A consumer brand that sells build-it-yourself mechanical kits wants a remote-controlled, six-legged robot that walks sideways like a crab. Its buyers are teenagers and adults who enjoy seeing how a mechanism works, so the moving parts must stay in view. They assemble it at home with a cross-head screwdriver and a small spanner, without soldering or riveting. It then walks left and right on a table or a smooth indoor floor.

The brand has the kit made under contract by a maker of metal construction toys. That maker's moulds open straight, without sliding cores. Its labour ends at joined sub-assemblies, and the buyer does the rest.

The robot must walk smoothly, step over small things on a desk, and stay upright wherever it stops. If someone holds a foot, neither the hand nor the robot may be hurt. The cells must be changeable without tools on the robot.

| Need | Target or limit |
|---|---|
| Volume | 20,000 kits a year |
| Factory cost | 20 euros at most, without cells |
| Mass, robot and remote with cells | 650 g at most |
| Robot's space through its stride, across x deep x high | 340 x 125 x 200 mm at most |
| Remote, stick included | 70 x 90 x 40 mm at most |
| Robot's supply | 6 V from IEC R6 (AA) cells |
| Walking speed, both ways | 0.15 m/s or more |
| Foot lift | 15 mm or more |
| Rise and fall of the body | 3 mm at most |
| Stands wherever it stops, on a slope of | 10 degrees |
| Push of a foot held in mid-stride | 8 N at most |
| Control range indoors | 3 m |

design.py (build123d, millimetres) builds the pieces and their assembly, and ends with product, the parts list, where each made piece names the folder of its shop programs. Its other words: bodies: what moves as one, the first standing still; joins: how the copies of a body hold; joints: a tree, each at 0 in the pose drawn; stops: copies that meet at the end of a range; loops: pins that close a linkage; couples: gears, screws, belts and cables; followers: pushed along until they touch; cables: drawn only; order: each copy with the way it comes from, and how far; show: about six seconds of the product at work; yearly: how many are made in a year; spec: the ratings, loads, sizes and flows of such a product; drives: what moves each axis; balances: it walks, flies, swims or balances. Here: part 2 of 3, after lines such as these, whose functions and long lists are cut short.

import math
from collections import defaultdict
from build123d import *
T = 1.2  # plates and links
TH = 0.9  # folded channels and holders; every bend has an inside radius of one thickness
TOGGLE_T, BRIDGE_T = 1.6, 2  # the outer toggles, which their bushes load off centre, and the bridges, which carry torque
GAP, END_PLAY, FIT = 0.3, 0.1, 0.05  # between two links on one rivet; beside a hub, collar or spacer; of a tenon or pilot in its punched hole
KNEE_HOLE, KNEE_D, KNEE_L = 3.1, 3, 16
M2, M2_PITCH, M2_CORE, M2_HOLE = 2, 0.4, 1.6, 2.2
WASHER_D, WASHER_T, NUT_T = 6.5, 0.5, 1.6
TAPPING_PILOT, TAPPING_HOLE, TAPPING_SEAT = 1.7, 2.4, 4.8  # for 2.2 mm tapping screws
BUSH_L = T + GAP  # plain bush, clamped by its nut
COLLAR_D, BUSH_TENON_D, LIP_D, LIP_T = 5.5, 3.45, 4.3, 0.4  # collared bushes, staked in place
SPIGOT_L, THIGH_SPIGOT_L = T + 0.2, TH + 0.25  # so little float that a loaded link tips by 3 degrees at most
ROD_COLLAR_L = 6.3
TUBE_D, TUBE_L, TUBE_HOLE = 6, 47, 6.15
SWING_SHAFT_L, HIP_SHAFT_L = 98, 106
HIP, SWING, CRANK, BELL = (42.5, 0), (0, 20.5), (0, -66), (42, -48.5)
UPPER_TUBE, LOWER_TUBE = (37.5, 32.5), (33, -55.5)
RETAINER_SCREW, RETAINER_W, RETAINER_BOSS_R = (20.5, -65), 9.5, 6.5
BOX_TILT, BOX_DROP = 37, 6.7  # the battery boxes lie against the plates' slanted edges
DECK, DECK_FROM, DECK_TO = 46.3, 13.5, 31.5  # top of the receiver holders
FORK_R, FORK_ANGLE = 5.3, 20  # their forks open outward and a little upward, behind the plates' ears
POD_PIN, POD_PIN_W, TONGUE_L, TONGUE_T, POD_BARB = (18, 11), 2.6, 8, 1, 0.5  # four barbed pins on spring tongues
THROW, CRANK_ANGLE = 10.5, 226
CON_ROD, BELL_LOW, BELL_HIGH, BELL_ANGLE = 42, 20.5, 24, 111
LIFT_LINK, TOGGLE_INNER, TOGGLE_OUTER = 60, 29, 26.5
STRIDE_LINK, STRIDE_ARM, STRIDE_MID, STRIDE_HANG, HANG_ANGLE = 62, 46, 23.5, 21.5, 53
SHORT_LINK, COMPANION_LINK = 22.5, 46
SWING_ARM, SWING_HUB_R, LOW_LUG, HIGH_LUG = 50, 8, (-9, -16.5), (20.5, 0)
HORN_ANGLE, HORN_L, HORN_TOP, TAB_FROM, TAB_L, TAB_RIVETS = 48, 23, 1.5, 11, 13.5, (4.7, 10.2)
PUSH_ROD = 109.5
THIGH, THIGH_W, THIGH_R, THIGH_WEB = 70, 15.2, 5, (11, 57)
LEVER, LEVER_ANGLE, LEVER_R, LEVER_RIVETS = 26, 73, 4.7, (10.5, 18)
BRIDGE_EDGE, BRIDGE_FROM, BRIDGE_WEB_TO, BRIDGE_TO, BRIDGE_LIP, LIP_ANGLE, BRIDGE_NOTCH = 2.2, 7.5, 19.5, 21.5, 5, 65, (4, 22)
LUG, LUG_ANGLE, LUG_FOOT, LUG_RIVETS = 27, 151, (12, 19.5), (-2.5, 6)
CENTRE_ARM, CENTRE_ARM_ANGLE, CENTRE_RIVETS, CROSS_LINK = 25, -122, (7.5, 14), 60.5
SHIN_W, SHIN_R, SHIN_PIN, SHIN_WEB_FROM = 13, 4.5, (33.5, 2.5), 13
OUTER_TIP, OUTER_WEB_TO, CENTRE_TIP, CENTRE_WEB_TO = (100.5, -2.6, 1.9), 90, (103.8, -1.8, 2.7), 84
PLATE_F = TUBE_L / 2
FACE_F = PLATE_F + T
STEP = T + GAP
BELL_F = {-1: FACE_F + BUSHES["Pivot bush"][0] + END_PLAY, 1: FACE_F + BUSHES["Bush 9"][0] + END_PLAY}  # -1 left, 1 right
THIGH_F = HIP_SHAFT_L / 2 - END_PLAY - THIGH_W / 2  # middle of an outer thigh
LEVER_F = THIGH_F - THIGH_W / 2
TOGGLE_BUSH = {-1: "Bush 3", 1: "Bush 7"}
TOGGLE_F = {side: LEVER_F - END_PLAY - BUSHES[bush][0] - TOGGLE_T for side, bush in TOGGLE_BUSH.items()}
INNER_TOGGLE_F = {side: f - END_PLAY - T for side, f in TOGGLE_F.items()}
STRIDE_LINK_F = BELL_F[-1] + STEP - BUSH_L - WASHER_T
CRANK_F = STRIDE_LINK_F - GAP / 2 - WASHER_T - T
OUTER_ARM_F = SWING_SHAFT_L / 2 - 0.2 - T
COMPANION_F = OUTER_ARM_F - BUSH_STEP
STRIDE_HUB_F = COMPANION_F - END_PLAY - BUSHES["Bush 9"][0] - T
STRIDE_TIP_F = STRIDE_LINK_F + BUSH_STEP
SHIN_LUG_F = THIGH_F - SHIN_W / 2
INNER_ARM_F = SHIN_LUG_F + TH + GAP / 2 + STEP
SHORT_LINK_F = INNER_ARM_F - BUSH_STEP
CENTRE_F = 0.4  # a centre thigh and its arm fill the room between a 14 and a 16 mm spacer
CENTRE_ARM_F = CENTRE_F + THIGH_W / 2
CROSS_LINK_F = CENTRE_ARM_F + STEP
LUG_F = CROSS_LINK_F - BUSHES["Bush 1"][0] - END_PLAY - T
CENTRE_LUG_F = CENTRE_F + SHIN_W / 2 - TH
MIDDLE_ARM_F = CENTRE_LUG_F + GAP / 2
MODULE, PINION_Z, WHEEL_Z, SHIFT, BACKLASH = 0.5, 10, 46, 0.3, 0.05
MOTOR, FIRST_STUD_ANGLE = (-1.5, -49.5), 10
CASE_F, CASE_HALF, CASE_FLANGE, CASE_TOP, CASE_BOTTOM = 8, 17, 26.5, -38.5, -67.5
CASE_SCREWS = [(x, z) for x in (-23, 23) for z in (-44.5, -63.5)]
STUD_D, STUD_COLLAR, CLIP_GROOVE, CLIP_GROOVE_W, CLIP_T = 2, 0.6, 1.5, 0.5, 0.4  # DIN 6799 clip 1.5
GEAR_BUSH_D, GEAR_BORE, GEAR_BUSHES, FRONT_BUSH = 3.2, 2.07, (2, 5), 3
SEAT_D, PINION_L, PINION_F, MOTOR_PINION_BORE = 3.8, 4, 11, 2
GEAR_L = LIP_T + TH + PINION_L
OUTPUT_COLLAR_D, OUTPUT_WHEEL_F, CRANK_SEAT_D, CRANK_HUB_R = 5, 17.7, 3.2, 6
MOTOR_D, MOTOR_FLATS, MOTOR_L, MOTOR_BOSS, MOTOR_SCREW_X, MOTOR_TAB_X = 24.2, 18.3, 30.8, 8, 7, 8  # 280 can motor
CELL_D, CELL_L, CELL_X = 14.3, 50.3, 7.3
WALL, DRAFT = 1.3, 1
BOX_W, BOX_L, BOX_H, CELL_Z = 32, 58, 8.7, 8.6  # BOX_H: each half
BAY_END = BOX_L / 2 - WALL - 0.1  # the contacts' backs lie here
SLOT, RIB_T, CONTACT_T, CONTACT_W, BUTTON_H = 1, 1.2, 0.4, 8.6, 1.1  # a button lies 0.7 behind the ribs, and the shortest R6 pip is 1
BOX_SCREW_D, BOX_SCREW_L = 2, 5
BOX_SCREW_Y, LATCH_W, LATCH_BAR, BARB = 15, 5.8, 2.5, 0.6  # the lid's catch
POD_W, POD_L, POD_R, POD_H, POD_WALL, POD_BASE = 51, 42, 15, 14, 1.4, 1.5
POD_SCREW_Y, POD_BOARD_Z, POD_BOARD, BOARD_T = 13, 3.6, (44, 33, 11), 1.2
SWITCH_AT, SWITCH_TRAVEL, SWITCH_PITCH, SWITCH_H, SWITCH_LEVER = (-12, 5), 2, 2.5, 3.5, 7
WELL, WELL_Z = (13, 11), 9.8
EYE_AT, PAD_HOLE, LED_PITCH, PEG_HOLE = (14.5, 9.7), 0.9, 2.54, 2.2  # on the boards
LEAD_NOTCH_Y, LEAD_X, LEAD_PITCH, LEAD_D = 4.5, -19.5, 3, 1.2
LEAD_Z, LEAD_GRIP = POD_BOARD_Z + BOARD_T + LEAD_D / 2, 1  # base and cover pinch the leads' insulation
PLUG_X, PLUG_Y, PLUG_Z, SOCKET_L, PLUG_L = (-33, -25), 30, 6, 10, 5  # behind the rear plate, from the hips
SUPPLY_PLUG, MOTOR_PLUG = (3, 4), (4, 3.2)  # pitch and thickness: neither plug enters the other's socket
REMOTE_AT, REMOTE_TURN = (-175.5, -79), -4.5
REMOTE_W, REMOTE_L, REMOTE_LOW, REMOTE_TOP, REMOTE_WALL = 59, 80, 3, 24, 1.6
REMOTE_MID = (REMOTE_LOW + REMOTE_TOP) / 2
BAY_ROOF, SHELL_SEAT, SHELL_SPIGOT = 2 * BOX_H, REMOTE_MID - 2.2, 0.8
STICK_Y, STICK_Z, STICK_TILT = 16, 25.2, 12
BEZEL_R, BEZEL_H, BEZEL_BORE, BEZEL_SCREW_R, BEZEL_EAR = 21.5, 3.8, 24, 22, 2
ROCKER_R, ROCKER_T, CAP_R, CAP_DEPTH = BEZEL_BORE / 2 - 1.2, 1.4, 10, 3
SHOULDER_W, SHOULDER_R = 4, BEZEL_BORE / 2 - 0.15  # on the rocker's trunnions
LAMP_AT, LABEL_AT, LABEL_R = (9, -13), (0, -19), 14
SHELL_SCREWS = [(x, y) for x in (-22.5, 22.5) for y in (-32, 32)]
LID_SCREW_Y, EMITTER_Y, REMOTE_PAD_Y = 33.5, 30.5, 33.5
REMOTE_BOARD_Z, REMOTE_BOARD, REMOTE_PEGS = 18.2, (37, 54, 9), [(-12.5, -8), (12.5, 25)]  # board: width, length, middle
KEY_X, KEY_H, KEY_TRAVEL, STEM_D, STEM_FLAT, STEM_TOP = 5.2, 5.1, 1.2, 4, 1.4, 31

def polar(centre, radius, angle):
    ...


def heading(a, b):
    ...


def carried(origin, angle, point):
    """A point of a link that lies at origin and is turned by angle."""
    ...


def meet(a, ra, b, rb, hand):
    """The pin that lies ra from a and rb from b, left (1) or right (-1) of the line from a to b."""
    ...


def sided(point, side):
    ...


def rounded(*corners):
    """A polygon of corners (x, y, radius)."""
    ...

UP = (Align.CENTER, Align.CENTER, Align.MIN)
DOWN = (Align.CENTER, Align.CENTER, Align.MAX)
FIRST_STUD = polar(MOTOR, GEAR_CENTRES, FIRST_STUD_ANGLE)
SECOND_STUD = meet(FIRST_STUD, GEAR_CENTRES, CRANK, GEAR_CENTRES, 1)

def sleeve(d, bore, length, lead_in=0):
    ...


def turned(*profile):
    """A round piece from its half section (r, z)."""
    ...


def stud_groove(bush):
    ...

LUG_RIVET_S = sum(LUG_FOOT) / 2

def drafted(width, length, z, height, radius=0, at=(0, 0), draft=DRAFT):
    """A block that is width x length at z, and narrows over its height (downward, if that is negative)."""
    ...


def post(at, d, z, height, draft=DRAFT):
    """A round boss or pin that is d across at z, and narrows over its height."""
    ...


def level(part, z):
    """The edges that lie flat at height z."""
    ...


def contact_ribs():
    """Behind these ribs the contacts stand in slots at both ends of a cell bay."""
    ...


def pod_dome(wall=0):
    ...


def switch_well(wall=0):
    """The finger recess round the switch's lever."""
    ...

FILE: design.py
def lead_notches():
    return [drafted(5, LEAD_PITCH + 2.4, POD_BASE, LEAD_Z + LEAD_GRIP / 2 - POD_BASE, at=(1 - POD_W / 2, y), draft=3) for y in (-LEAD_NOTCH_Y, LEAD_NOTCH_Y)]


def make_receiver_cover():
    board_top = POD_BOARD_Z + BOARD_T
    bosses = [(0, -POD_SCREW_Y), (0, POD_SCREW_Y)]
    with BuildPart() as cover:
        add(pod_dome())
        add(pod_dome(POD_WALL) - switch_well(1.2) - [post(at, 4.8, POD_BASE + POD_H, board_top - POD_BASE - POD_H) for at in bosses], mode=Mode.SUBTRACT)
        add(switch_well(), mode=Mode.SUBTRACT)
        fillet(level(cover, WELL_Z), 0.6)
        add([post(at, TAPPING_PILOT + 0.05, board_top, 8.5, 0.5) for at in bosses], mode=Mode.SUBTRACT)
        with Locations((*SWITCH_AT, WELL_Z - 0.6)):
            Box(5, 2.5, 1.4, mode=Mode.SUBTRACT)
        add(lead_notches(), mode=Mode.SUBTRACT)
    return cover.part


def all_round(shape):
    """A feature and its three mirror images."""
    half = [shape, shape.mirror(Plane.YZ)]
    return half + [s.mirror(Plane.XZ) for s in half]


def tongue_slits():
    """Each frees a tongue, and lets the mould reach the back of its barb."""
    x, y = POD_PIN
    root, end = x - TONGUE_L, x + POD_PIN_W / 2
    with BuildPart() as slit:
        with BuildSketch(Plane.XY.offset(POD_BASE + 1)):
            outer, inner = TONGUE_T / 2 + 1, TONGUE_T / 2
            side = [(end + 1, outer, 0.45), (root, outer, 0.45), (root, inner, 0.45), (end, inner, 0)]
            add(rounded(*[(a, y + b, r) for a, b, r in side], *[(a, y - b, r) for a, b, r in side[::-1]]))
        extrude(amount=-POD_BASE - 1)
        with Locations((x, y + TONGUE_T / 2 + 0.5)):
            Box(POD_PIN_W, 1, TH + 0.3, align=DOWN)
    return all_round(slit.part)


def make_receiver_base():
    """A barb goes in over 30 degrees with 1.5 N and lets go over 60 degrees with 6 N; its tongue is strained by 1 per cent."""
    inner, (x, y), back = 2 * POD_WALL + 0.3, POD_PIN, TONGUE_T / 2
    with BuildPart() as base:
        with BuildSketch():
            RectangleRounded(POD_W, POD_L, POD_R)
            RectangleRounded(2 * DECK_FROM + 2, TUBE_L, 2)
        extrude(amount=POD_BASE)
        with BuildSketch(Plane.XY.offset(POD_BASE)):  # lip that locates the cover
            RectangleRounded(POD_W - inner, POD_L - inner, POD_R - inner / 2)
            RectangleRounded(POD_W - inner - 2, POD_L - inner - 2, POD_R - inner / 2 - 1, mode=Mode.SUBTRACT)
        extrude(amount=1)
        with Locations((0, POD_SCREW_Y), (0, -POD_SCREW_Y)):
            Cylinder(2.5, POD_BOARD_Z, align=UP)
            Hole(TAPPING_HOLE / 2)
        add([drafted(2, LEAD_PITCH + 2, POD_BASE, LEAD_Z - LEAD_GRIP / 2 - POD_BASE, at=(1.2 - POD_W / 2, notch), draft=3) for notch in (-LEAD_NOTCH_Y, LEAD_NOTCH_Y)])
        add(tongue_slits(), mode=Mode.SUBTRACT)
        rib = TONGUE_L + POD_PIN_W / 2 + 2
        with GridLocations(2 * x + POD_PIN_W - rib, 2 * y, 2, 2), Locations((0, 0, POD_BASE)):
            Box(rib, TONGUE_T, 1, align=UP)
        barb = [(-back, 0), (back, 0), (back, -TH), (back + POD_BARB, -TH - 0.3), (back + POD_BARB, -TH - 0.5), (0.25, -2.7), (0.1 - back, -2.7)]
        add(all_round(extrude(Plane.YZ.offset(x) * rounded(*[(y + b, z, 0) for b, z in barb]), POD_PIN_W / 2, both=True, mode=Mode.PRIVATE)))
    return base.part


def make_receiver_board():
    with BuildPart() as board:
        with BuildSketch():
            RectangleRounded(*POD_BOARD)
            with Locations((0, POD_SCREW_Y), (0, -POD_SCREW_Y)):
                Circle(TAPPING_HOLE / 2, mode=Mode.SUBTRACT)
            leads = [(LEAD_X, notch + y) for notch in (-LEAD_NOTCH_Y, LEAD_NOTCH_Y) for y in (-LEAD_PITCH / 2, LEAD_PITCH / 2)]
            with Locations(*leads, *[(x + k * pitch, y) for (x, y), pitch in ((SWITCH_AT, SWITCH_PITCH), (EYE_AT, LED_PITCH)) for k in (-1, 0, 1)]):
                Circle(PAD_HOLE / 2, mode=Mode.SUBTRACT)
        extrude(amount=BOARD_T)
    return board.part


def remote_half(up, wall=0):
    """The upper (1) or lower (-1) half of the remote's oval bar, or the room in it."""
    height = REMOTE_TOP - REMOTE_LOW - 2 * wall
    with BuildPart() as half:
        with BuildSketch(Plane.XZ):
            with Locations((0, REMOTE_MID - up * 0.3)):
                RectangleRounded(REMOTE_W - 2 * wall, height + 0.6, height / 2 + 0.05)
        extrude(amount=REMOTE_L / 2, both=True)
        add(drafted(REMOTE_W + 4, REMOTE_L - 2 * wall, REMOTE_MID, up * height), mode=Mode.INTERSECT)
    return half.part


BEZEL_SCREWS = [polar((0, STICK_Y), BEZEL_SCREW_R, a) for a in range(45, 360, 90)]
REMOTE_BOARD_TOP = REMOTE_BOARD_Z + BOARD_T
BAY = Pos(0, 0, BAY_ROOF) * Rot(0, 180, 0)  # the remote's cell bay opens downward


def emitter_window():
    """For the infrared diode, between the two shells."""
    with BuildPart() as window:
        with Locations((0, REMOTE_L / 2, REMOTE_MID)):
            Cylinder(2.6, 5, rotation=(90, 0, 0))
    return window.part


def make_remote_top():
    ceiling = REMOTE_TOP - 0.8
    with BuildPart() as top:
        add(remote_half(1))
        bosses = [post(at, 5, ceiling, REMOTE_BOARD_TOP - ceiling) for at in BEZEL_SCREWS] + [post(at, 4.8, ceiling, REMOTE_MID - ceiling) for at in SHELL_SCREWS]
        add(remote_half(1, REMOTE_WALL) - bosses, mode=Mode.SUBTRACT)
        with Locations(*[(*at, REMOTE_MID) for at in SHELL_SCREWS]):  # spigots that locate the lower shell and bear on it
            Cylinder(2.2, SHELL_SPIGOT, align=DOWN)
        add([post(at, TAPPING_PILOT + 0.05, REMOTE_MID - SHELL_SPIGOT, 9.2, 0.5) for at in SHELL_SCREWS], mode=Mode.SUBTRACT)
        for points, d in (([(0, STICK_Y)], BEZEL_BORE - 1), ([LAMP_AT], 3.3), (BEZEL_SCREWS, TAPPING_PILOT)):
            with Locations(*points):
                Hole(d / 2)
        with Locations((*LABEL_AT, REMOTE_TOP)):  # seat of the label
            Cylinder(LABEL_R, 0.25, align=DOWN, mode=Mode.SUBTRACT)
        add(emitter_window(), mode=Mode.SUBTRACT)
    return top.part


def bay_block(wall=0):
    """The cell bay in the remote's lower shell, or the room in it."""
    return drafted(BOX_W + 0.2 - 2 * wall, BOX_L + 0.2 - 2 * wall, REMOTE_LOW - 0.1 * bool(wall), BAY_ROOF - REMOTE_LOW - wall + 0.1 * bool(wall), 2 - wall, draft=0.6)


def lead_slots():
    return [drafted(2, 2 * WALL + 0.6, BAY_ROOF + 0.1, -CELL_Z - 1.1, at=(x, BOX_L / 2 + 0.1), draft=0.6) for x in (-CELL_X, CELL_X)]


def screw_wells(wall=0):
    return [post(at, TAPPING_SEAT + 0.3 + 2 * wall, REMOTE_LOW - 0.1, SHELL_SEAT - REMOTE_LOW + 0.1 + wall) for at in SHELL_SCREWS]


def make_remote_bottom():
    lid_bosses = [(0, -LID_SCREW_Y), (0, LID_SCREW_Y)]
    with BuildPart() as bottom:
        add(remote_half(-1))
        towers = [post(at, 7.8, REMOTE_LOW, REMOTE_MID - REMOTE_LOW) for at in SHELL_SCREWS] + [post(at, 5, REMOTE_LOW, 5.5) for at in lid_bosses]
        add(remote_half(-1, REMOTE_WALL) - towers, mode=Mode.SUBTRACT)
        add(bay_block())
        fillet(level(bottom, REMOTE_LOW + REMOTE_WALL).filter_by(lambda e: abs(e.center().X) < BOX_W / 2 + 0.5 and abs(e.center().Y) < BOX_L / 2 + 0.2), 0.5)
        add(bay_block(WALL), mode=Mode.SUBTRACT)
        fillet(level(bottom, BAY_ROOF - WALL), 0.2)
        add(BAY * contact_ribs())
        add(lead_slots(), mode=Mode.SUBTRACT)
        add(screw_wells(), mode=Mode.SUBTRACT)
        with Locations(*[(*at, REMOTE_MID) for at in SHELL_SCREWS]):
            CounterBoreHole(TAPPING_HOLE / 2, 2.35, SHELL_SPIGOT)
        with Locations(*lid_bosses):
            Hole(TAPPING_PILOT / 2)
        with Locations(*[(x, y, BAY_ROOF) for x, _ in REMOTE_PEGS for _, y in REMOTE_PEGS]):  # the board lies on four pads and two pegs
            Cylinder(1.8, REMOTE_BOARD_Z - BAY_ROOF, align=UP)
        with Locations(*[(*at, REMOTE_BOARD_Z) for at in REMOTE_PEGS]):
            Cylinder(1, BOARD_T + 0.6, align=UP)
        add(emitter_window(), mode=Mode.SUBTRACT)
    return bottom.part


def lid_pocket():
    return drafted(BOX_W - 5, BOX_L - 2 * WALL, REMOTE_LOW, WALL - REMOTE_LOW, 1, draft=5)


def make_remote_lid():
    with BuildPart() as lid:
        add(drafted(BOX_W - 0.5, REMOTE_L - 0.4, REMOTE_LOW, -REMOTE_LOW, 1.5, draft=15))
        add(lid_pocket(), mode=Mode.SUBTRACT)
        add([drafted(8.5, 7.5, REMOTE_LOW, WALL - REMOTE_LOW, 1, (x, y), 5) for x in (-9.2, 9.2) for y in (-LID_SCREW_Y, LID_SCREW_Y)], mode=Mode.SUBTRACT)
        fillet(level(lid, WALL), 0.5)
        with Locations(*[Pos(0, y) * Rot(180, 0, 0) for y in (-LID_SCREW_Y, LID_SCREW_Y)]):
            CounterBoreHole(TAPPING_HOLE / 2, TAPPING_SEAT / 2, 1.9)
    return lid.part


def trunnion_seats():
    return drafted(2.65, BEZEL_BORE + 4.4, 0, BEZEL_H - 1.3)


def make_bezel():
    """Its inner skirt holds the rocker's trunnions down on the shell."""
    bore = BEZEL_BORE / 2
    ears = [polar((0, 0), BEZEL_SCREW_R, a) for a in range(45, 360, 90)]
    with BuildPart() as bezel:
        with BuildSketch(Plane.XZ):
            add(rounded((bore + 0.1, 0, 0), (bore + 1.5, 0, 0), (bore + 1.7, BEZEL_H - 1.3, 0.4), (17.3, BEZEL_H - 1.3, 2), (19.7, 1.6, 0.6), (20, 0, 0), (BEZEL_R, 0, 0),
                        (BEZEL_R - 0.5, 2.6, 1.5), (17.5, BEZEL_H, 4), (bore, BEZEL_H, 1)))
        revolve(axis=Axis.Z)
        add([post(at, 5.8, 0, BEZEL_EAR) for at in ears])
        with Locations(*ears):
            Hole(TAPPING_HOLE / 2)
        add([post(at, TAPPING_SEAT, BEZEL_H, BEZEL_EAR - BEZEL_H, 2) for at in ears], mode=Mode.SUBTRACT)
        add(trunnion_seats(), mode=Mode.SUBTRACT)
        with BuildSketch(Plane.XY.offset(BEZEL_H)):  # arrows for left and right
            with PolarLocations(15.3, 2):
                RegularPolygon(1.5, 3)
        extrude(amount=-0.25, mode=Mode.SUBTRACT)
    return bezel.part


def stem_section(grow=0):
    with BuildSketch() as section:
        Circle(STEM_D / 2 + grow)
        with Locations((0, STEM_FLAT + grow)):
            Rectangle(STEM_D + 1, 2, align=(Align.CENTER, Align.MIN), mode=Mode.SUBTRACT)
    return section.sketch


def make_stick_rocker():
    """Tips about y on its trunnions until one of two keys is pressed home, whatever its height; the keys' springs centre it."""
    with BuildPart() as rocker:
        with BuildSketch():  # the shoulders run against the bezel's skirt, and keep the disc over the shell's opening
            Circle(SHOULDER_R)
            Rectangle(SHOULDER_W, BEZEL_BORE, mode=Mode.INTERSECT)
            Circle(ROCKER_R)
        extrude(amount=ROCKER_T / 2, both=True)
        Cylinder(STICK_Z - REMOTE_TOP - 0.02, BEZEL_BORE + 5, rotation=(90, 0, 0))
        extrude(stem_section(), STEM_TOP - STICK_Z)
        chamfer(rocker.faces().sort_by(Axis.Z)[-1].edges(), 0.3)
    return rocker.part


def make_stick_cap():
    """A ringed thumb cap, solvent-cemented on the rocker's stem; z = 0 is the stem's top."""
    with BuildPart() as cap:
        with BuildSketch(Plane.XZ):
            add(rounded((0, -CAP_DEPTH, 0), (3.3, -CAP_DEPTH, 0), (3.4, 0, 0.5), (6, 0, 2), (8.4, -1.5, 1), (8.6, -CAP_DEPTH, 0), (CAP_R, -CAP_DEPTH, 0),
                        (9.8, -0.7, 2), (7, 1.4, 3), (3.6, 1.7, 1), (2.4, 1.2, 1), (0, 1.2, 0)))
        revolve(axis=Axis.Z)
        for r, z in ((4.9, 1.7), (7.2, 1.25)):
            with Locations((0, 0, z)):
                Torus(r, 0.4, mode=Mode.SUBTRACT)
        extrude(stem_section(0.05), -CAP_DEPTH, mode=Mode.SUBTRACT)
    return cap.part


def make_remote_board():
    with BuildPart() as board:
        with BuildSketch():
            with Locations((0, REMOTE_BOARD[2])):
                RectangleRounded(*REMOTE_BOARD[:2], 2)
            with Locations(*REMOTE_PEGS):
                Circle(PEG_HOLE / 2, mode=Mode.SUBTRACT)
            with Locations(*BEZEL_SCREWS):  # room for the points of the bezel's screws
                Circle(TAPPING_HOLE / 2, mode=Mode.SUBTRACT)
            pairs = (LAMP_AT, LED_PITCH), ((0, EMITTER_Y), LED_PITCH), ((0, REMOTE_PAD_Y), 2 * CELL_X)
            with Locations(*[(x + side * pitch / 2, y) for (x, y), pitch in pairs for side in (-1, 1)]):
                Circle(PAD_HOLE / 2, mode=Mode.SUBTRACT)
        extrude(amount=BOARD_T)
    return board.part


# ================================================================ bought parts
def cross_head(profile, length, d, point=0.25):
    top = profile[-1][1]
    with BuildPart() as screw:
        add(turned((0, -length), (d / 2 - point, -length), (d / 2, point - length), (d / 2, 0), *profile))
        for turn in (0, 90):
            extrude(Rot(0, 0, turn) * (Plane.XZ * rounded((-1.3, top + 0.1, 0), (-0.4, top - 1, 0), (0.4, top - 1, 0), (1.3, top + 0.1, 0))), 0.25, both=True, mode=Mode.SUBTRACT)
    return screw.part


def make_screw(length):
    """JIS B 1111 truss head, M2."""
    return cross_head([(2.25, 0), (2.25, 0.45), (1.2, 1.2, 2.5), (0, 1.2)], length, M2)


def make_washer_screw(length):
    """The same screw with a captive washer, which bears at z = 0."""
    with BuildPart() as screw:
        with Locations((0, 0, WASHER_T)):
            add(make_screw(length))
        Cylinder(WASHER_D / 2, WASHER_T, align=UP)
    return screw.part


def make_motor_screw():
    """ISO 7045, M2 x 4."""
    return cross_head([(2, 0), (2, 0.72), (1.2, 1.6), (0, 1.6)], 4, M2)


def make_tapping_screw(length):
    return cross_head([(2.1, 0), (2.1, 1.06), (1.4, 1.83), (0, 1.83)], length, 2.2, 0.9)


def make_box_screw():
    """JIS B 1122 pan head, 2 x 5, with a blunt end."""
    return cross_head([(1.75, 0), (1.75, 0.8), (1.2, 1.3), (0, 1.3)], BOX_SCREW_L, BOX_SCREW_D)


def make_washer():
    return sleeve(WASHER_D, M2_HOLE, WASHER_T)


def make_nut():
    with BuildPart() as nut:
        with BuildSketch():
            RegularPolygon(2, 6, major_radius=False)
            Circle(M2 / 2, mode=Mode.SUBTRACT)
        extrude(amount=NUT_T)
    return nut.part


def make_rivet(grip):
    return turned((0, -grip - 1.2), (1.2, -grip - 1.2, 1), (1.75, -grip), (1, -grip), (1, 0), (1.75, 0), (1.2, 1.2, 1), (0, 1.2))


def make_clip():
    with BuildPart() as clip:
        with BuildSketch():
            Circle(2)
            Circle(CLIP_GROOVE / 2, mode=Mode.SUBTRACT)
            Polygon((0, -0.6), (2.2, -0.9), (2.2, 0.9), (0, 0.6), align=None, mode=Mode.SUBTRACT)
        extrude(amount=CLIP_T)
    return clip.part


def make_motor():
    with BuildPart() as motor:
        for shrink, z, length in ((0, 0, MOTOR_L - 6), (1, 6 - MOTOR_L, 6)):  # can and end cap
            with BuildSketch(Plane.XY.offset(z)):
                Circle((MOTOR_D - shrink) / 2)
                Rectangle(MOTOR_D + 1, MOTOR_FLATS - shrink, mode=Mode.INTERSECT)
            extrude(amount=-length)
        fillet(motor.faces().sort_by(Axis.Z)[-1].edges(), 0.9)
        Cylinder(MOTOR_BOSS / 2, 2, align=UP)
        Cylinder(1.02, 6, mode=Mode.SUBTRACT)
        with Locations((0, 0, -MOTOR_L)):
            Cylinder(MOTOR_BOSS / 2, 1.75, align=DOWN)
            with GridLocations(2 * MOTOR_TAB_X, 0, 2, 1):
                Box(0.4, 2.4, 3.5, align=DOWN)
        with GridLocations(2 * MOTOR_SCREW_X, 0, 2, 1):
            Cylinder(M2 / 2, 4, align=DOWN, mode=Mode.SUBTRACT)
    return motor.part


def make_motor_shaft():
    """2 mm, with a knurl raised under the pinion."""
    knurl = PINION_F - CASE_F
    return turned((0, -2.9), (1, -2.9), (1, knurl), (1.02, knurl), (1.02, knurl + PINION_L), (0.99, knurl + PINION_L), (0.99, 9.8), (0.8, 10), (0, 10))


def make_cell():
    r = CELL_D / 2
    return turned((0, 0), (r - 0.4, 0), (r, 0.5), (r, CELL_L - 1.7), (r - 0.4, CELL_L - 1.2), (2.55, CELL_L - 1.2), (2.55, CELL_L), (0, CELL_L))


def contact(button, spring):
    """A plate that stands on the bay's floor with its back at z = 0, y up from the cells' axis; barbs at its edges grip the slots."""
    floor, reach = WALL - CELL_Z + 0.2, 2 * BAY_END - 2 * CONTACT_T - BUTTON_H - CELL_L
    places = [x for x in (button, spring) if x is not None]
    with BuildPart() as plate:
        with BuildSketch():
            for x in places:
                add(rounded((x - CONTACT_W / 2, floor, 0.5), (x + CONTACT_W / 2, floor, 0.5), (x + CONTACT_W / 2, 4.3, 2), (x - CONTACT_W / 2, 4.3, 2)))
            if len(places) == 2:
                with Locations((0, floor)):
                    Rectangle(2 * CELL_X, 2.2, align=(Align.CENTER, Align.MIN))
        extrude(amount=CONTACT_T)
        with Locations(*[(x + side * (CONTACT_W / 2 - 0.5), floor + 1.4) for x in places for side in (-1, 1)]):
            Box(0.8, 1.4, SLOT + 0.02, align=UP)
        if button is not None:
            with Locations((button, 0, CONTACT_T)):
                Cone(2.5, 1.9, BUTTON_H, align=UP)
        if spring is not None:
            add(Pos(spring, 0, CONTACT_T) * turned((2.8, 0), (3.3, 0), (2.1, reach + 0.3), (1.6, reach + 0.3)))
    return plate.part


def make_plus_contact():
    return contact(0, None)


def make_minus_contact():
    return contact(None, 0)


def make_bridge_contact():
    return contact(CELL_X, -CELL_X)


def make_switch_body():
    with BuildPart() as body:
        Box(8.5, 3.7, SWITCH_H, align=UP)
        with Locations((0, 0, SWITCH_H)):
            Box(2.2 + SWITCH_TRAVEL, 1.7, 2, mode=Mode.SUBTRACT)
        with GridLocations(SWITCH_PITCH, 0, 3, 1):
            Box(0.6, 0.4, 3.2, align=DOWN)
    return body.part


def make_switch_lever():
    with BuildPart() as lever:
        with Locations((-SWITCH_TRAVEL / 2, 0, SWITCH_H - 0.95)):
            Box(2, 1.5, SWITCH_LEVER + 0.95, align=UP)
    return lever.part


def make_socket(pitch, thick):
    with BuildPart() as socket:
        Box(pitch + 3, thick, SOCKET_L, align=UP)
        with Locations((0, 0, SOCKET_L)):
            Box(pitch + 1.6, thick - 1.4, 4, align=DOWN, mode=Mode.SUBTRACT)
        with Locations((0, thick / 2 - 0.5, SOCKET_L)):  # keyway
            Box(1.1, 1.2, 4, align=DOWN, mode=Mode.SUBTRACT)
    return socket.part


def make_plug(pitch, thick):
    with BuildPart() as plug:
        Box(pitch + 3, thick, PLUG_L, align=UP)
        Box(pitch + 1.64, thick - 1.36, 3.9, align=DOWN)
        with Locations((0, thick / 2 - 0.5)):  # key
            Box(1, 1, 3.9, align=DOWN)
    return plug.part


def make_key_body():
    with BuildPart() as body:
        Box(6, 6, 3.1, align=UP)
        with Locations((0, 0, 3.1)):
            Hole(1.25, 2.6)
    return body.part


def make_key_plunger():
    return turned((0, 2), (1.2, 2), (1.2, KEY_H, 0.9), (0, KEY_H))


def make_lamp():
    with BuildPart() as lamp:
        add(turned((0, 0), (1.9, 0), (1.9, 1), (1.5, 1), (1.5, 5.2, 1.45), (0, 5.2)))
        with GridLocations(LED_PITCH, 0, 2, 1):
            Box(0.5, 0.5, BOARD_T + 0.5, align=DOWN)
    return lamp.part


def make_emitter():
    """It looks along z; its leads are bent up (y) through the board."""
    with BuildPart() as emitter:
        add(Pos(0, 0, 2) * turned((0, 0), (2.9, 0), (2.9, 1), (2.5, 1), (2.5, 8.6, 2.45), (0, 8.6)))
        with GridLocations(LED_PITCH, 0, 2, 1):
            Box(0.5, 0.5, 2.1, align=UP)
            Box(0.5, REMOTE_BOARD_TOP - REMOTE_MID + 0.6, 0.5, align=(Align.CENTER, Align.MIN, Align.CENTER))
    return emitter.part


# ================================================================ the linkage as it stands; a side's points are worked out for the right and mirrored
SIDES = {-1: "left", 1: "right"}
PIN = polar(CRANK, THROW, CRANK_ANGLE)
STRIDE_TOP = meet(HIP, STRIDE_ARM, PIN, STRIDE_LINK, -1)
STRIDE_ANGLE = heading(HIP, STRIDE_TOP)
STRIDE_PIN = {-1: polar(HIP, STRIDE_HANG, STRIDE_ANGLE + HANG_ANGLE), 1: polar(HIP, STRIDE_MID, STRIDE_ANGLE)}
SET_LUG, SET_ANGLE, ARM_END, BELL_PINS, TOGGLE, UNIT_ANGLE, LUG_PIN, CENTRE_PIN, CENTRE_ANGLE = ({} for _ in range(9))
for side, lug, length in ((-1, LOW_LUG, COMPANION_LINK), (1, HIGH_LUG, SHORT_LINK)):  # a swing set is named after the side of its outer rods
    SET_LUG[side] = meet(SWING, math.hypot(*lug), STRIDE_PIN[side], length, side)
    SET_ANGLE[side] = heading(SWING, SET_LUG[side]) - heading((0, 0), lug)
    ARM_END[side] = polar(SWING, SWING_ARM, SET_ANGLE[side] - 90)
    low = meet(BELL, BELL_LOW, sided(PIN, side), CON_ROD, 1)
    BELL_PINS[side] = low, polar(BELL, BELL_HIGH, heading(BELL, low) - BELL_ANGLE)
    middle = meet(SWING, TOGGLE_INNER, BELL_PINS[side][1], LIFT_LINK, 1)
    TOGGLE[side] = middle, meet(HIP, LEVER, middle, TOGGLE_OUTER, -1)
    UNIT_ANGLE[side] = heading(HIP, TOGGLE[side][1]) - LEVER_ANGLE
    LUG_PIN[-side] = sided(polar(HIP, LUG, UNIT_ANGLE[side] + LUG_ANGLE), -1)
    CENTRE_PIN[-side] = meet(HIP, CENTRE_ARM, LUG_PIN[-side], CROSS_LINK, 1)
    CENTRE_ANGLE[-side] = heading(HIP, CENTRE_PIN[-side]) - CENTRE_ARM_ANGLE


class Leg:
    """way: 1 if its rod runs in front of the middle, -1 if behind."""

    def __init__(self, side, row, way, arm_f):
        self.side, self.way, self.arm_f, self.centre, self.name = side, way, arm_f, row == "centre", f"{SIDES[side]} {row}"
        self.set = -side if self.centre else side
        self.f = way * (CENTRE_F if self.centre else THIGH_F)
        self.thigh = f"{SIDES[side]} {'centre thigh' if self.centre else 'thigh unit'}"
        knee = polar(HIP, THIGH, (CENTRE_ANGLE if self.centre else UNIT_ANGLE)[side])
        pin = meet(knee, math.hypot(*SHIN_PIN), sided(ARM_END[self.set], side), PUSH_ROD, 1)
        *tip, tip_r = CENTRE_TIP if self.centre else OUTER_TIP
        angle = heading(knee, pin) + heading((0, 0), SHIN_PIN)
        self.knee, self.pin, self.ahead = (sided(p, side) for p in (knee, pin, polar(knee, 1, angle)))
        self.sole = carried(knee, angle, (tip[0], -tip[1]))[1] - tip_r


LEGS = [Leg(-1, "fore", 1, OUTER_ARM_F), Leg(-1, "centre", -1, MIDDLE_ARM_F), Leg(-1, "hind", -1, INNER_ARM_F),
        Leg(1, "fore", 1, INNER_ARM_F), Leg(1, "centre", 1, MIDDLE_ARM_F), Leg(1, "hind", -1, OUTER_ARM_F)]
HIP_Z = -min(leg.sole for leg in LEGS)

# ================================================================ putting it together; each function places copies and gives their steps
PLACES, BODIES, JOINS, JOINTS, LOOPS, CABLES = defaultdict(list), defaultdict(list, frame=[]), [], [], [], []
ABOVE, BELOW, FRONT, REAR = (0, 0, 1), (0, 0, -1), (0, -1, 0), (0, 1, 0)
THICK = {"Washer": WASHER_T, "Plain bush": BUSH_L, "Rod collar": ROD_COLLAR_L + SPIGOT_L, "Nut": NUT_T}


def spot(point, f):
    return point[0], -f, HIP_Z + point[1]


def at(point, f, angle=0, way=1):
    """A piece's z points to the front (1) or to the rear (-1), and its x along the angle."""
    return Pos(*spot(point, f)) * Rot(90, 0, 0) * Rot(0, 0, angle) * Rot(90 - 90 * way, 0, 0)


def lay(a, b, f, way=1):
    """A link from pin a toward pin b, with its rear face at f."""
    return at(a, f + T * (way < 0), heading(a, b), way)


def point_of(place, *point):
    return tuple((place * Pos(*point)).position)


def way_of(place, *way):
    return tuple(Vector(point_of(place, *way)) - place.position)


def put(name, place, body="frame", **joins):
    """Places a copy, and joins it to others: stake=copy, press=[copies] and so on."""
    PLACES[name].append(place)
    copy = f"{name}-{len(PLACES[name])}"
    BODIES[body].append(copy)
    JOINS.extend([copy, other, how] for how, others in joins.items() for other in ([others] if isinstance(others, str) else others))
    return copy


def step(copies, way=None, travel=120, **words):
    return {"put": [copies] if isinstance(copies, str) else list(copies), **({"from": way, "travel": travel} if way else {}), **words}


def group(name, steps, way=None, travel=120, **words):
    return [{"group": name, "steps": steps}, step("@" + name, way, travel, **words)]


def face(way):
    return 0, -way, 0


def hinge(body, on, point, f, **words):
    JOINTS.append({"name": body, "type": "hinge", "on": on, "moves": body, "at": spot(point, f), "axis": FRONT, **words})


def loop(a, b, point, f):
    LOOPS.append({"between": [a, b], "at": spot(point, f), "axis": FRONT})


def screwed(ends, body="frame", screw="Washer screw 5"):
    """A screw into each end (point, f, way)."""
    return [step([put(screw, at(p, f, 0, way), body) for p, f, side in ends if side == way], face(way), 20) for way in sorted({end[2] for end in ends})]


def stacked(screw, point, f, way, body, *layers, **joins):
    """A screw whose head bears at f, and what lies on its shank; a number is the thickness of the piece that it passes."""
    copies = [put(screw, at(point, f, 0, -way), body, **joins)]
    for layer in layers:
        if layer in THICK:
            copies.append(put(layer, at(point, f, 0, way), body))
        f += way * THICK.get(layer, layer)
    return copies


def rivet(name, point, f, way, body, set_in):
    """A shoulder rivet, hub or collared bush, set in the piece whose face lies at f."""
    return step(put(name, at(point, f, 0, way), body, stake=set_in), face(way), 30)


def gear_train():
    case = put("Motor case", at((0, 0), CASE_F))
    motor, shaft = put("Motor", at(MOTOR, CASE_F)), put("Motor shaft", at(MOTOR, CASE_F), "rotor")
    centres = [MOTOR, FIRST_STUD, SECOND_STUD, CRANK]
    lines = [heading(a, b) for a, b in zip(centres, centres[1:])]
    gap = 180 + 180 / WHEEL_Z
    hinge("crank", "frame", CRANK, PLATE_F)
    hinge("rotor", "frame", MOTOR, CASE_F)
    studs = [put(f"Gear stud {bush}", at(point, CASE_F + T), stake=case) for point, bush in zip(centres[1:], GEAR_BUSHES)]
    steps = [step(case), step(studs, FRONT), rivet("Rear bush", CRANK, CASE_F + T, 1, "frame", case), step([motor, shaft], REAR),
             step([put("Motor screw", at((MOTOR[0] + x, MOTOR[1]), CASE_F + T)) for x in (-MOTOR_SCREW_X, MOTOR_SCREW_X)], FRONT),
             step(put("Motor pinion", at(MOTOR, PINION_F, lines[0]), "rotor", press=shaft), FRONT)]
    for k, (body, bush) in enumerate(zip(("first gear", "second gear"), GEAR_BUSHES)):
        point, f = centres[k + 1], CASE_F + T + STUD_COLLAR
        hinge(body, "frame", point, f + bush + GEAR_L / 2)
        wheel = put("Wheel", at(point, f + bush + LIP_T, lines[k] + gap), body)
        pinion = put("Pinion", at(point, f + bush + LIP_T + TH, lines[k + 1]), body, stake=wheel)
        steps += [step(put(f"Gear bush {bush}", at(point, f)), FRONT), *group(body, [step(wheel), step(pinion, FRONT)], FRONT)]
        if k:
            steps.append(step(put(f"Gear bush {FRONT_BUSH}", at(point, PLATE_F - 0.2 - FRONT_BUSH)), FRONT))
        else:
            steps.append(step(put("Clip", at(point, CASE_F + T + stud_groove(bush) + 0.05, 180), snap=studs[k]), (1, 0, 0)))
    wheel, crank = put("Wheel", at(CRANK, OUTPUT_WHEEL_F, lines[2] + gap), "crank"), put("Crank", at(CRANK, CRANK_F, CRANK_ANGLE), "crank")
    output = put("Output shaft", at(CRANK, 0), "crank", stake=[wheel, crank])
    pin = stacked("Crank pin", PIN, CRANK_F, 1, "crank", T, *["Washer", "Plain bush"] * 3, "Washer", "Nut", press=crank)
    steps += group("crankshaft", [step(wheel), step(output, FRONT), step(put("Output bush", at(CRANK, 0)), FRONT), *group("crank", [step(crank), step(pin[0], REAR)], FRONT)], FRONT)
    return steps, pin[1:]


def body(train, boxes):
    """It is built up on the rear plate; the front plate drops over the output bush's neck and is pushed back onto its pilots."""
    rear, front = put("Rear plate", at((0, 0), -FACE_F)), put("Front plate", at((0, 0), PLATE_F))
    screws, nuts = zip(*[stacked("Screw 8", point, -FACE_F, 1, "frame", 2 * T, "Nut") for point in CASE_SCREWS])
    steps = [step(rear), *group("motor case", train, FRONT), step(screws, REAR)]
    steps += [step([nut for nut, (x, _) in zip(nuts, CASE_SCREWS) if x * side > 0], path=[(0, -7, 0), (side * 60, 0, 0)]) for side in SIDES]
    bushes = [rivet(name, sided(BELL, side), FACE_F, 1, "frame", front) for side, name in ((-1, "Pivot bush"), (1, "Bush 9"))]
    steps += [*boxes, *group("front plate", [step(front), *bushes], path=[(0, -T, 0), (0, 0, 120)]), *screwed([(sided(LOWER_TUBE, side), FACE_F, 1) for side in SIDES], screw="Screw 5")]
    screws, nuts = zip(*[stacked("Washer screw 8", sided(RETAINER_SCREW, side), FACE_F + T, -1, "frame", 2 * T, "Nut") for side in SIDES])
    swing = {"at": spot(CRANK, FACE_F), "axis": FRONT, "angle": 90}  # the retainer goes on upright, between the boxes, and is swung shut
    return steps + [step(put("Retainer", at((0, 0), FACE_F)), path=[(10, 0, 0), (0, 0, -80)], turn=swing), step(screws, FRONT), step(nuts, path=[(0, 5.3, 0), (0, 0, -60)])]


def cell_bay(place, box, body="frame"):
    """The contacts of a bay, and its two cells in series; plus is at +x."""
    stand, outward = Pos(0, BAY_END, CELL_Z) * Rot(90, 0, 0), way_of(place, 0, 0, 1)
    seats = {"Plus contact": Pos(CELL_X, 0), "Minus contact": Pos(-CELL_X, 0), "Bridge contact": Rot(0, 0, 180)}
    contacts = [put(name, place * seat * stand, body, press=box) for name, seat in seats.items()]  # their sprung barbs stand 0.4 proud when free
    cells = [put("Cell", place * Rot(0, 0, turn) * Pos(CELL_X, BAY_END - CONTACT_T - BUTTON_H - CELL_L, CELL_Z) * Rot(-90, 0, 0), body) for turn in (0, 180)]
    return step(contacts, outward, 30), [step(cell, outward, 30) for cell in cells]


def box_place(side):
    return Pos(*spot(sided(polar(LOWER_TUBE, BOX_DROP, BOX_TILT - 90), side), 0)) * Rot(0, side * (180 - BOX_TILT), 0)


def battery(side):
    place, tube = box_place(side), sided(LOWER_TUBE, side)
    outward, box = way_of(place, 0, 0, 1), put("Battery box", place)
    contacts, cells = cell_bay(place, box)
    screws = [put("Box screw", place * Pos(0, y, -TH) * Rot(180, 0, 0)) for y in (-BOX_SCREW_Y, BOX_SCREW_Y)]
    inward = way_of(place, 0, 0, -1)
    steps = [step(box), contacts, step(put("Battery holder", at(tube, 0, side * BOX_TILT)), inward), step(screws, inward), step(put("Cross tube", at(tube, 0)), FRONT)]
    steps = group(f"{SIDES[side]} battery box", steps, FRONT) + screwed([(tube, -FACE_F, -1)], screw="Screw 5")
    return steps, [*cells, step(put("Battery lid", place * Pos(0, 0, 2 * BOX_H) * Rot(0, 180, 0), snap=box), outward, 30)]

def stride_lever():
    """With its hub and the short link; it is screwed to the stride link."""
    name = "stride lever"
    hinge(name, "frame", HIP, STRIDE_HUB_F)
    hinge("stride link", name, STRIDE_TOP, STRIDE_TIP_F + T / 2)
    hinge("short link", name, STRIDE_PIN[1], SHORT_LINK_F + T / 2)
    loop("stride link", "crank", PIN, STRIDE_LINK_F + T / 2)
    lever, short = put("Stride lever", at(HIP, STRIDE_HUB_F, STRIDE_ANGLE), name), put("Short link", lay(STRIDE_PIN[1], SET_LUG[1], SHORT_LINK_F), "short link")
    steps = [step(lever), rivet("Lever hub", HIP, STRIDE_HUB_F, -1, name, lever), rivet("Bush 9", STRIDE_PIN[-1], STRIDE_HUB_F + T, 1, name, lever),
             *group("short link", [step(short), rivet("Bush 2", SET_LUG[1], SHORT_LINK_F + T, 1, "short link", short)], FRONT),
             rivet("Short rivet", STRIDE_PIN[1], SHORT_LINK_F - GAP, 1, name, lever)]
    return group(name, steps, FRONT) + screwed([(STRIDE_TOP, STRIDE_TIP_F + SPIGOT_L - END_PLAY, 1)], "stride link")


def lift_linkage(side):
    """Connecting rod, bell crank, lift link and toggle, riveted together."""
    bell, rod, lift, inner, outer = (f"{SIDES[side]} {name}" for name in ("bell crank", "connecting rod", "lift link", "inner toggle", "outer toggle"))
    pivot, low, high, middle, tip = (sided(p, side) for p in (BELL, *BELL_PINS[side], *TOGGLE[side]))
    bell_f, inner_f, toggle_f, lift_f = BELL_F[side], INNER_TOGGLE_F[side], TOGGLE_F[side], TOGGLE_F[side] + TOGGLE_T + GAP / 2
    for moves, on, point, f in ((bell, "frame", pivot, bell_f), (rod, bell, low, bell_f + STEP), (lift, bell, high, lift_f), (inner, "frame", SWING, inner_f), (outer, inner, middle, toggle_f)):
        hinge(moves, on, point, f + T / 2)
    loop(rod, "crank", PIN, bell_f + STEP + T / 2)
    loop(lift, inner, middle, lift_f + T / 2)
    loop(outer, f"{SIDES[side]} thigh unit", tip, LEVER_F + TH / 2)
    crank, toggle = put("Bell crank", lay(pivot, low, bell_f, side), bell), put("Inner toggle", lay(SWING, middle, inner_f), inner)
    link, seat = put("Outer toggle", lay(middle, tip, toggle_f), outer), bell_f + T * (side < 0)
    toggles = [step(link), rivet(TOGGLE_BUSH[side], tip, toggle_f + TOGGLE_T, 1, outer, link),
               *group(inner, [step(toggle), rivet("Toggle hub", SWING, inner_f + T * (side < 0), -side, inner, toggle)], REAR),
               step(put("Lift link", lay(high, middle, lift_f), lift), FRONT), rivet("Long rivet", middle, inner_f + T, 1, inner, toggle)]
    return [step(crank), step(put("Connecting rod", lay(low, PIN, bell_f + STEP), rod), FRONT), rivet("Short rivet", low, bell_f + T, 1, bell, crank),
            step(put("Rivet ring", at(high, seat - side * GAP / 2, 0, -side), bell), face(-side)), *group(f"{SIDES[side]} toggle", toggles, face(-side)),
            rivet("Long rivet", high, seat, -side, bell, crank)]


def front_linkage(pin):
    """Washers, bushes and links go on the crank pin one by one; the left toggle is folded away to let the right one pass behind it."""
    link = put("Stride link", lay(STRIDE_TOP, PIN, STRIDE_LINK_F), "stride link")
    washer, bush, *rest = [step(part, FRONT) for part in pin]
    steps = [washer, bush, *group("stride link", [step(link), rivet("Bush 2", STRIDE_TOP, STRIDE_LINK_F + T, 1, "stride link", link)], FRONT)]
    for side, words in ((-1, {}), (1, {"aside": {copy: (-12, 0, 0) for copy in ("Inner toggle-1", "Toggle hub-1", "Long rivet-1", "Outer toggle-1", "Bush 3-1", "Lift link-1")}})):
        washer, bush, *rest = rest
        steps += [washer, bush, *group(f"{SIDES[side]} lift linkage", lift_linkage(side), FRONT, **words), *screwed([(sided(BELL, side), BELL_F[side] + SPIGOT_L - END_PLAY, 1)])]
    return steps + rest + stride_lever()


def swing_set(side):
    name, along = f"{SIDES[side]} swing set", SET_ANGLE[side] + 90 - side * HORN_ANGLE
    hinge(name, "frame", SWING, 0)
    x, z = polar((0, 0), 1, along + side * 90)
    place = Plane(spot(carried(SWING, along, ((TAB_FROM + HORN_L) / 2, side * HORN_TOP)), 0), face(-side), (x, 0, z)).location
    bridge = put("Swing bridge", place, name)
    steps = [step(bridge)]
    for leg in (leg for leg in LEGS if leg.set == side):
        piece = {"left fore": "Low lug arm", "right fore": "High lug arm", "left hind": "Right arm"}.get(leg.name, "Left arm")
        f, rod = leg.way * (leg.arm_f - STEP), f"{leg.name} rod"
        hinge(rod, name, ARM_END[side], leg.way * (leg.arm_f + T / 2))
        arm = put(piece, at(SWING, leg.way * leg.arm_f, SET_ANGLE[side] + 90 - 90 * leg.way, leg.way), name)
        push = put("Push rod", at(ARM_END[side], f, heading(ARM_END[side], leg.pin), leg.way), rod)
        hub = [rivet("Arm hub", SWING, leg.way * leg.arm_f, -leg.way, name, arm)] if leg.arm_f == INNER_ARM_F else []
        steps += group(f"{leg.name} arm", [step(arm), *hub, step(push, face(-leg.way)), rivet("Short rivet", ARM_END[side], f + leg.way * T, leg.way, rod, push)], (-x, 0, -z))
        steps.append(step([put("Rivet 3.2", place * Pos(-side * leg.way * (leg.arm_f - y), 0, BRIDGE_T), name, stake=[bridge, arm]) for y in TAB_RIVETS], (x, 0, z), 30))
    return steps


def swing_sets():
    hinge("companion link", "stride lever", STRIDE_PIN[-1], COMPANION_F + T / 2)
    loop("companion link", "left swing set", SET_LUG[-1], OUTER_ARM_F + T / 2)
    loop("short link", "right swing set", SET_LUG[1], INNER_ARM_F + T / 2)
    link = put("Companion link", lay(STRIDE_PIN[-1], SET_LUG[-1], COMPANION_F), "companion link")
    steps = swing_set(-1) + group("companion link", [step(link), rivet("Bush 2", SET_LUG[-1], COMPANION_F + T, 1, "companion link", link)], path=[(0, 3, 0), (120, 0, 0)])
    steps += screwed([(SET_LUG[-1], OUTER_ARM_F + SPIGOT_L - END_PLAY, 1)], "companion link") + group("right swing set", swing_set(1), (1, 0, 0), 250)
    steps = group("swing sets", steps, path=[(0, -6.5, 0), (0, 0, 120)])
    steps.append(step([put("Spacer 16", at(SWING, way * (PLATE_F - END_PLAY), 0, -way)) for way in (1, -1)], ABOVE))
    steps += [step(put("Swing shaft", at(SWING, 0)), FRONT), *screwed([(SWING, way * SWING_SHAFT_L / 2, way) for way in (1, -1)])]
    return steps + screwed([(SET_LUG[1], INNER_ARM_F + SPIGOT_L - END_PLAY, 1)], "short link") + screwed([(STRIDE_PIN[-1], COMPANION_F + SPIGOT_L - END_PLAY, 1)], "stride lever")


def centre_thigh(side):
    name, link = f"{SIDES[side]} centre thigh", f"{SIDES[side]} cross link"
    hip, pin, lug = (sided(p, side) for p in (HIP, CENTRE_PIN[side], LUG_PIN[side]))
    angle, link_f = 90 + side * (CENTRE_ANGLE[side] - 90), side * (CROSS_LINK_F + T / 2)
    hinge(name, "frame", hip, side * CENTRE_F)
    hinge(link, name, pin, link_f)
    loop(link, f"{SIDES[-side]} thigh unit", lug, link_f)
    place = at(hip, side * CENTRE_ARM_F, angle, side)
    thigh, arm = put("Centre thigh", at(hip, side * CENTRE_F, angle, side), name), put("Centre arm", place, name)
    bar = put("Cross link", lay(pin, lug, link_f - T / 2), link)
    bush = [rivet("Bush 1", lug, CROSS_LINK_F, -1, link, bar)] if side > 0 else []
    steps = [step(bar), *bush, step(arm, face(-side)), rivet("Short rivet", pin, side * (CENTRE_ARM_F + T), side, name, arm),
             step(thigh, face(-side)), step([put("Rivet 2.1", place * Pos(x, 0, T), name, stake=[thigh, arm]) for x in CENTRE_RIVETS], face(side))]
    return group(name, steps, path=[(0, -1.6, 0) if side > 0 else (-5, 0, -4.5), (side * 165, 0, 0)])


def thigh_unit(side):
    name, hip, angle = f"{SIDES[side]} thigh unit", sided(HIP, side), 90 + side * (UNIT_ANGLE[side] - 90)
    hinge(name, "frame", hip, 0)
    place = at(hip, 0, angle + side * LEVER_ANGLE, side)
    bridge, lug = put("Thigh bridge", place, name), put("Bridge lug", place, name)
    rivets = [put("Rivet 3.2", place * Pos(LUG_RIVET_S, -BRIDGE_EDGE - 2 * BRIDGE_T, z) * Rot(90, 0, 0), name, stake=[bridge, lug]) for z in LUG_RIVETS]
    bush = [rivet("Bush 1", sided(LUG_PIN[-1], -1), -LUG_F - T, -1, name, lug)] if side > 0 else []
    steps = [step(lug), *bush, step(bridge, way_of(place, 0, -1, 0)), step(rivets, way_of(place, 0, -1, 0))]
    for way in (1, -1):
        thigh = put("Right thigh" if way == side else "Left thigh", at(hip, way * THIGH_F, angle, side), name)
        rivets = [put("Rivet 2.9", at(polar(hip, s, angle + side * LEVER_ANGLE), way * (LEVER_F + TH), 0, way), name, stake=[bridge, thigh]) for s in LEVER_RIVETS]
        steps += [step(thigh, face(way)), step(rivets, face(way))]
    return group(name, steps, path=[(0, -2, 0), (side * 8, 0, -1.5), (side * 150, 0, 15)])


def hip_shaft(side):
    """On the right, the stride lever's hub takes the place of the front spacer."""
    hip, room = sided(HIP, side), PLATE_F - 0.15
    spacers = [("Spacer 14", side * room, -side), ("Spacer 16", -side * room, side), *[("Spacer 13", way * (FACE_F + END_PLAY), way) for way in (1, -1) if way < 0 or side < 0]]
    return [step([put(name, at(hip, f, 0, way)) for name, f, way in spacers], (side, 0, 0)), step(put("Hip shaft", at(hip, 0)), FRONT),
            *screwed([(hip, way * HIP_SHAFT_L / 2, way) for way in (1, -1)]), *screwed([(sided(TOGGLE[side][1], side), LEVER_F - END_PLAY + THIGH_SPIGOT_L, 1)], f"{SIDES[side]} outer toggle")]


def cross_link_screws():
    """Both are driven from the rear, through the plate's windows: the right link carries its bush, and the left link turns on its lug's."""
    return [*screwed([(LUG_PIN[1], LUG_F - END_PLAY, -1)], "right cross link"), *screwed([(sided(LUG_PIN[-1], -1), -CROSS_LINK_F - T - END_PLAY, -1)], "right thigh unit")]


def shin(leg):
    """The knee is pinned first, but a rod collar is put in place before it; then the screw stands in the lug, and plain bush, washer and nut go onto it."""
    name, way, outward = f"{leg.name} shin", leg.way, (leg.side, 0, 0)
    hinge(name, leg.thigh, leg.knee, leg.f)
    loop(f"{leg.name} rod", name, leg.pin, way * (leg.arm_f - STEP + T / 2))
    piece = "Centre shin" if leg.centre else "Right shin" if way == leg.side else "Left shin"
    copy = put(piece, at(leg.knee, leg.f, heading(leg.knee, leg.ahead), -leg.side), name)
    f, run = (way * (CENTRE_LUG_F + TH), -way) if leg.centre else (way * SHIN_LUG_F, way)
    long = leg.arm_f == OUTER_ARM_F
    screw, bush, washer, nut = stacked("Washer screw 12" if long else "Washer screw 8", leg.pin, f, run, name, TH, "Rod collar" if long else "Plain bush", "Washer", "Nut")
    knee = [step(copy, outward), step(put("Knee pin", at(leg.knee, leg.f), leg.thigh), face(way)), *screwed([(leg.knee, leg.f + end * KNEE_L / 2, end) for end in (1, -1)], leg.thigh),
            step(screw, face(-run), 15)]
    steps = [step(bush, face(-run), 10), *knee] if long else [*knee, step(bush, face(run), 15)]
    return steps + [step(washer, face(run), 15), step(nut, face(run), 15)]


POD = Pos(0, 0, HIP_Z + DECK)
POD_BOARD_TOP = POD_BOARD_Z + BOARD_T


def receiver():
    """Its base keeps both holders level while the four screws clamp them, and they stay so when it is taken off."""
    base, board, switch = put("Receiver base", POD), put("Receiver board", POD * Pos(0, 0, POD_BOARD_Z)), POD * Pos(*SWITCH_AT, POD_BOARD_TOP)
    JOINTS.append({"name": "power switch", "type": "slide", "on": "frame", "moves": "power switch", "at": point_of(switch, 0, 0, 3), "axis": (1, 0, 0), "range": [0, SWITCH_TRAVEL]})
    fitted = [step(board), step([put("Switch body", switch, solder=board), put("Switch lever", switch, "power switch")], ABOVE)]
    screws = [put("Tapping screw 9.5", POD * Pos(0, y) * Rot(180, 0, 0)) for y in (-POD_SCREW_Y, POD_SCREW_Y)]
    steps = [step(base), *group("receiver board", fitted, ABOVE), step(put("Receiver cover", POD), ABOVE), step(screws, BELOW)]
    for side in SIDES:
        tube, (x, z) = sided(UPPER_TUBE, side), polar((0, 0), 1, FORK_ANGLE)
        steps += [step(put("Receiver holder", at(tube, 0, 90 - side * 90, -side), snap=base), BELOW), step(put("Upper tube", at(tube, 0)), (side * x, 0, z))]
    return group("receiver", steps, ABOVE) + screwed([(sided(UPPER_TUBE, side), way * FACE_F, way) for side in SIDES for way in (1, -1)], screw="Washer screw 8")


def lead(colour, *points, d=LEAD_D, body="frame"):
    ways = [Vector(b) - Vector(a) for a, b in zip(points, points[1:])]
    turns = [ways[0], *[a.normalized() + b.normalized() for a, b in zip(ways[1:-2], ways[2:-1])], ways[-1]]
    turns = [ways[0], *turns, ways[-1]]
    CABLES.append({"d": d, "finish": f"{colour} plastic", "through": [[body, p, tuple(turn.normalized())] for p, turn in zip(points, turns)]})


def wiring():
    """The leads climb the back to two unlike, keyed plugs, and go on in a loop to the receiver. Each pair has its socket on the live side."""
    up = lambda *points: [(x, y, HIP_Z + z) for x, y, z in points]
    terminal = lambda side, pole: [point_of(box_place(side), pole * CELL_X, y, BOX_H - 0.9) for y in (BAY_END, BOX_L / 2 + 1)]
    tab = lambda side: up(*[(MOTOR[0] + side * MOTOR_TAB_X, MOTOR_L - CASE_F + y, MOTOR[1]) for y in (3.3, 4.5)])
    runs = {"red": (terminal(-1, 1) + up((-45, 35, -55), (-38, 32, -35)), [(-43, 23, 42), (-42, 4, 47), (-41, -2, 55), (-36, -5.5, 59), (-30.5, -6, 55)]),
            "black": (terminal(1, -1) + up((39, 36, -61), (-5, 36, -59), (-28, 32, -42)), [(-40, 23, 43), (-39, 8, 45), (-38, 1, 50), (-34, -2.5, 54), (-30, -3, 53)]),
            "blue": (tab(-1) + up((-14, 32, -43), (-24, 31, -30)), [(-46, 24, 42.5), (-48.5, 10, 46), (-44, 4, 55), (-37, 3, 59), (-31, 3, 55.5)]),
            "yellow": (tab(1) + up((1, 33, -44), (-19, 32, -30)), [(-44, 25, 45.5), (-45.5, 13, 47), (-42, 8, 54.5), (-36, 6, 58.5), (-30.5, 6, 55)])}
    lead("red", *terminal(1, 1), *up((28, 35.5, -70), (-28, 35.5, -70)), *terminal(-1, -1)[::-1])
    steps = []
    pairs = (("Socket", "Plug", SUPPLY_PLUG, 1, ("red", "black")), ("Motor socket", "Motor plug", MOTOR_PLUG, -1, ("blue", "yellow")))
    for x, notch, (socket, plug, (pitch, _), way, colours) in zip(PLUG_X, (-LEAD_NOTCH_Y, LEAD_NOTCH_Y), pairs):
        top = PLUG_Z + SOCKET_L + PLUG_L
        place = Pos(x, PLUG_Y, HIP_Z + (PLUG_Z if way > 0 else top)) * Rot(0, 90 - 90 * way, 0)
        socket = put(socket, place)  # the pair hangs on its leads, and the plug is held by its contacts
        steps += [step(socket, REAR), step(put(plug, place * Pos(0, 0, SOCKET_L), press=socket), path=[(0, 0, 5 * way), (0, 60, 0)])]
        for half, colour in zip((-0.5, 0.5), colours):
            (below, above), pole = runs[colour], (x + half * pitch, PLUG_Y)
            lead(colour, *below, *up((*pole, PLUG_Z - 8), (*pole, PLUG_Z)))
            pad = [(across, notch + half * LEAD_PITCH, DECK + LEAD_Z) for across in (-POD_W / 2, LEAD_X)]
            lead(colour, *up((*pole, top), (*pole, top + 3), *above, *pad))
    return steps


REMOTE = Pos(*REMOTE_AT) * Rot(0, 0, REMOTE_TURN)


def remote():
    on = lambda x, y, z: REMOTE * Pos(x, y, z)
    fit = lambda name, place=REMOTE, **joins: put(name, place, "remote", **joins)
    under = lambda name, points, z: step([fit(name, on(*point, z) * Rot(180, 0, 0)) for point in points], BELOW)
    JOINTS.append({"name": "remote", "type": "slide", "on": "frame", "moves": "remote", "at": point_of(REMOTE, 0, 0, 0), "axis": ABOVE, "range": [0, 130], "loose": True})
    JOINTS.append({"name": "stick", "type": "hinge", "on": "remote", "moves": "stick", "at": point_of(REMOTE, 0, STICK_Y, STICK_Z), "axis": way_of(REMOTE, 0, 1, 0),
                   "range": [-STICK_TILT, STICK_TILT]})
    bottom, board, rocker = fit("Remote bottom"), fit("Remote board", on(0, 0, REMOTE_BOARD_Z)), put("Stick rocker", on(0, STICK_Y, STICK_Z), "stick")
    contacts, cells = cell_bay(REMOTE * BAY, bottom, "remote")
    parts = [step(board), step(fit("Lamp", on(*LAMP_AT, REMOTE_BOARD_TOP), solder=board), ABOVE),
             step(fit("Emitter", on(0, EMITTER_Y, REMOTE_MID) * Rot(0, 0, 180) * Rot(90, 0, 0), solder=board), BELOW)]
    for side, colour in ((-1, "red"), (1, "black")):
        key, place = f"{SIDES[side]} key", on(side * KEY_X, STICK_Y, REMOTE_BOARD_TOP)
        JOINTS.append({"name": key, "type": "slide", "on": "remote", "moves": key, "at": point_of(place, 0, 0, 2.5), "axis": ABOVE, "range": [-KEY_TRAVEL, 0]})
        parts.append(step([fit("Key body", place, solder=board), put("Key plunger", place, key)], ABOVE))
        run = [(BAY_END, 10), (BAY_END + 1.4, 10), (REMOTE_PAD_Y, REMOTE_BOARD_Z - 3.5), (REMOTE_PAD_Y, REMOTE_BOARD_Z)]
        lead(colour, *[point_of(REMOTE, side * CELL_X, y, z) for y, z in run], d=1, body="remote")
    return [step(bottom), contacts, *group("remote board", parts, ABOVE), step(fit("Remote top"), ABOVE), under("Tapping screw 9.5", SHELL_SCREWS, SHELL_SEAT),
            *group("stick", [step(rocker), step(put("Stick cap", on(0, STICK_Y, STEM_TOP), "stick", glue=rocker), ABOVE)], ABOVE),  # the cap passes the bezel's bore
            step(fit("Bezel", on(0, STICK_Y, REMOTE_TOP)), ABOVE), step([fit("Tapping screw 6.5", on(*point, REMOTE_TOP + BEZEL_EAR)) for point in BEZEL_SCREWS], ABOVE),
            *cells, step(fit("Remote lid"), BELOW),
            under("Tapping screw 6.5", [(0, -LID_SCREW_Y), (0, LID_SCREW_Y)], 1.9)]


TRAIN, PIN_STACK = gear_train()
BOXES, LIDS = zip(battery(-1), battery(1))
ORDER = body(TRAIN, BOXES[0] + BOXES[1]) + front_linkage(PIN_STACK) + swing_sets()
ORDER += [s for side in SIDES for s in centre_thigh(side) + thigh_unit(side)] + hip_shaft(-1) + hip_shaft(1) + cross_link_screws()
ORDER += [s for leg in sorted(LEGS, key=lambda leg: not leg.centre) for s in shin(leg)] + [*LIDS[0], *LIDS[1], *receiver(), *wiring()]
ORDER += group("remote", remote(), ABOVE)


def copies(name, piece):
    return [place * piece for place in PLACES[name]]
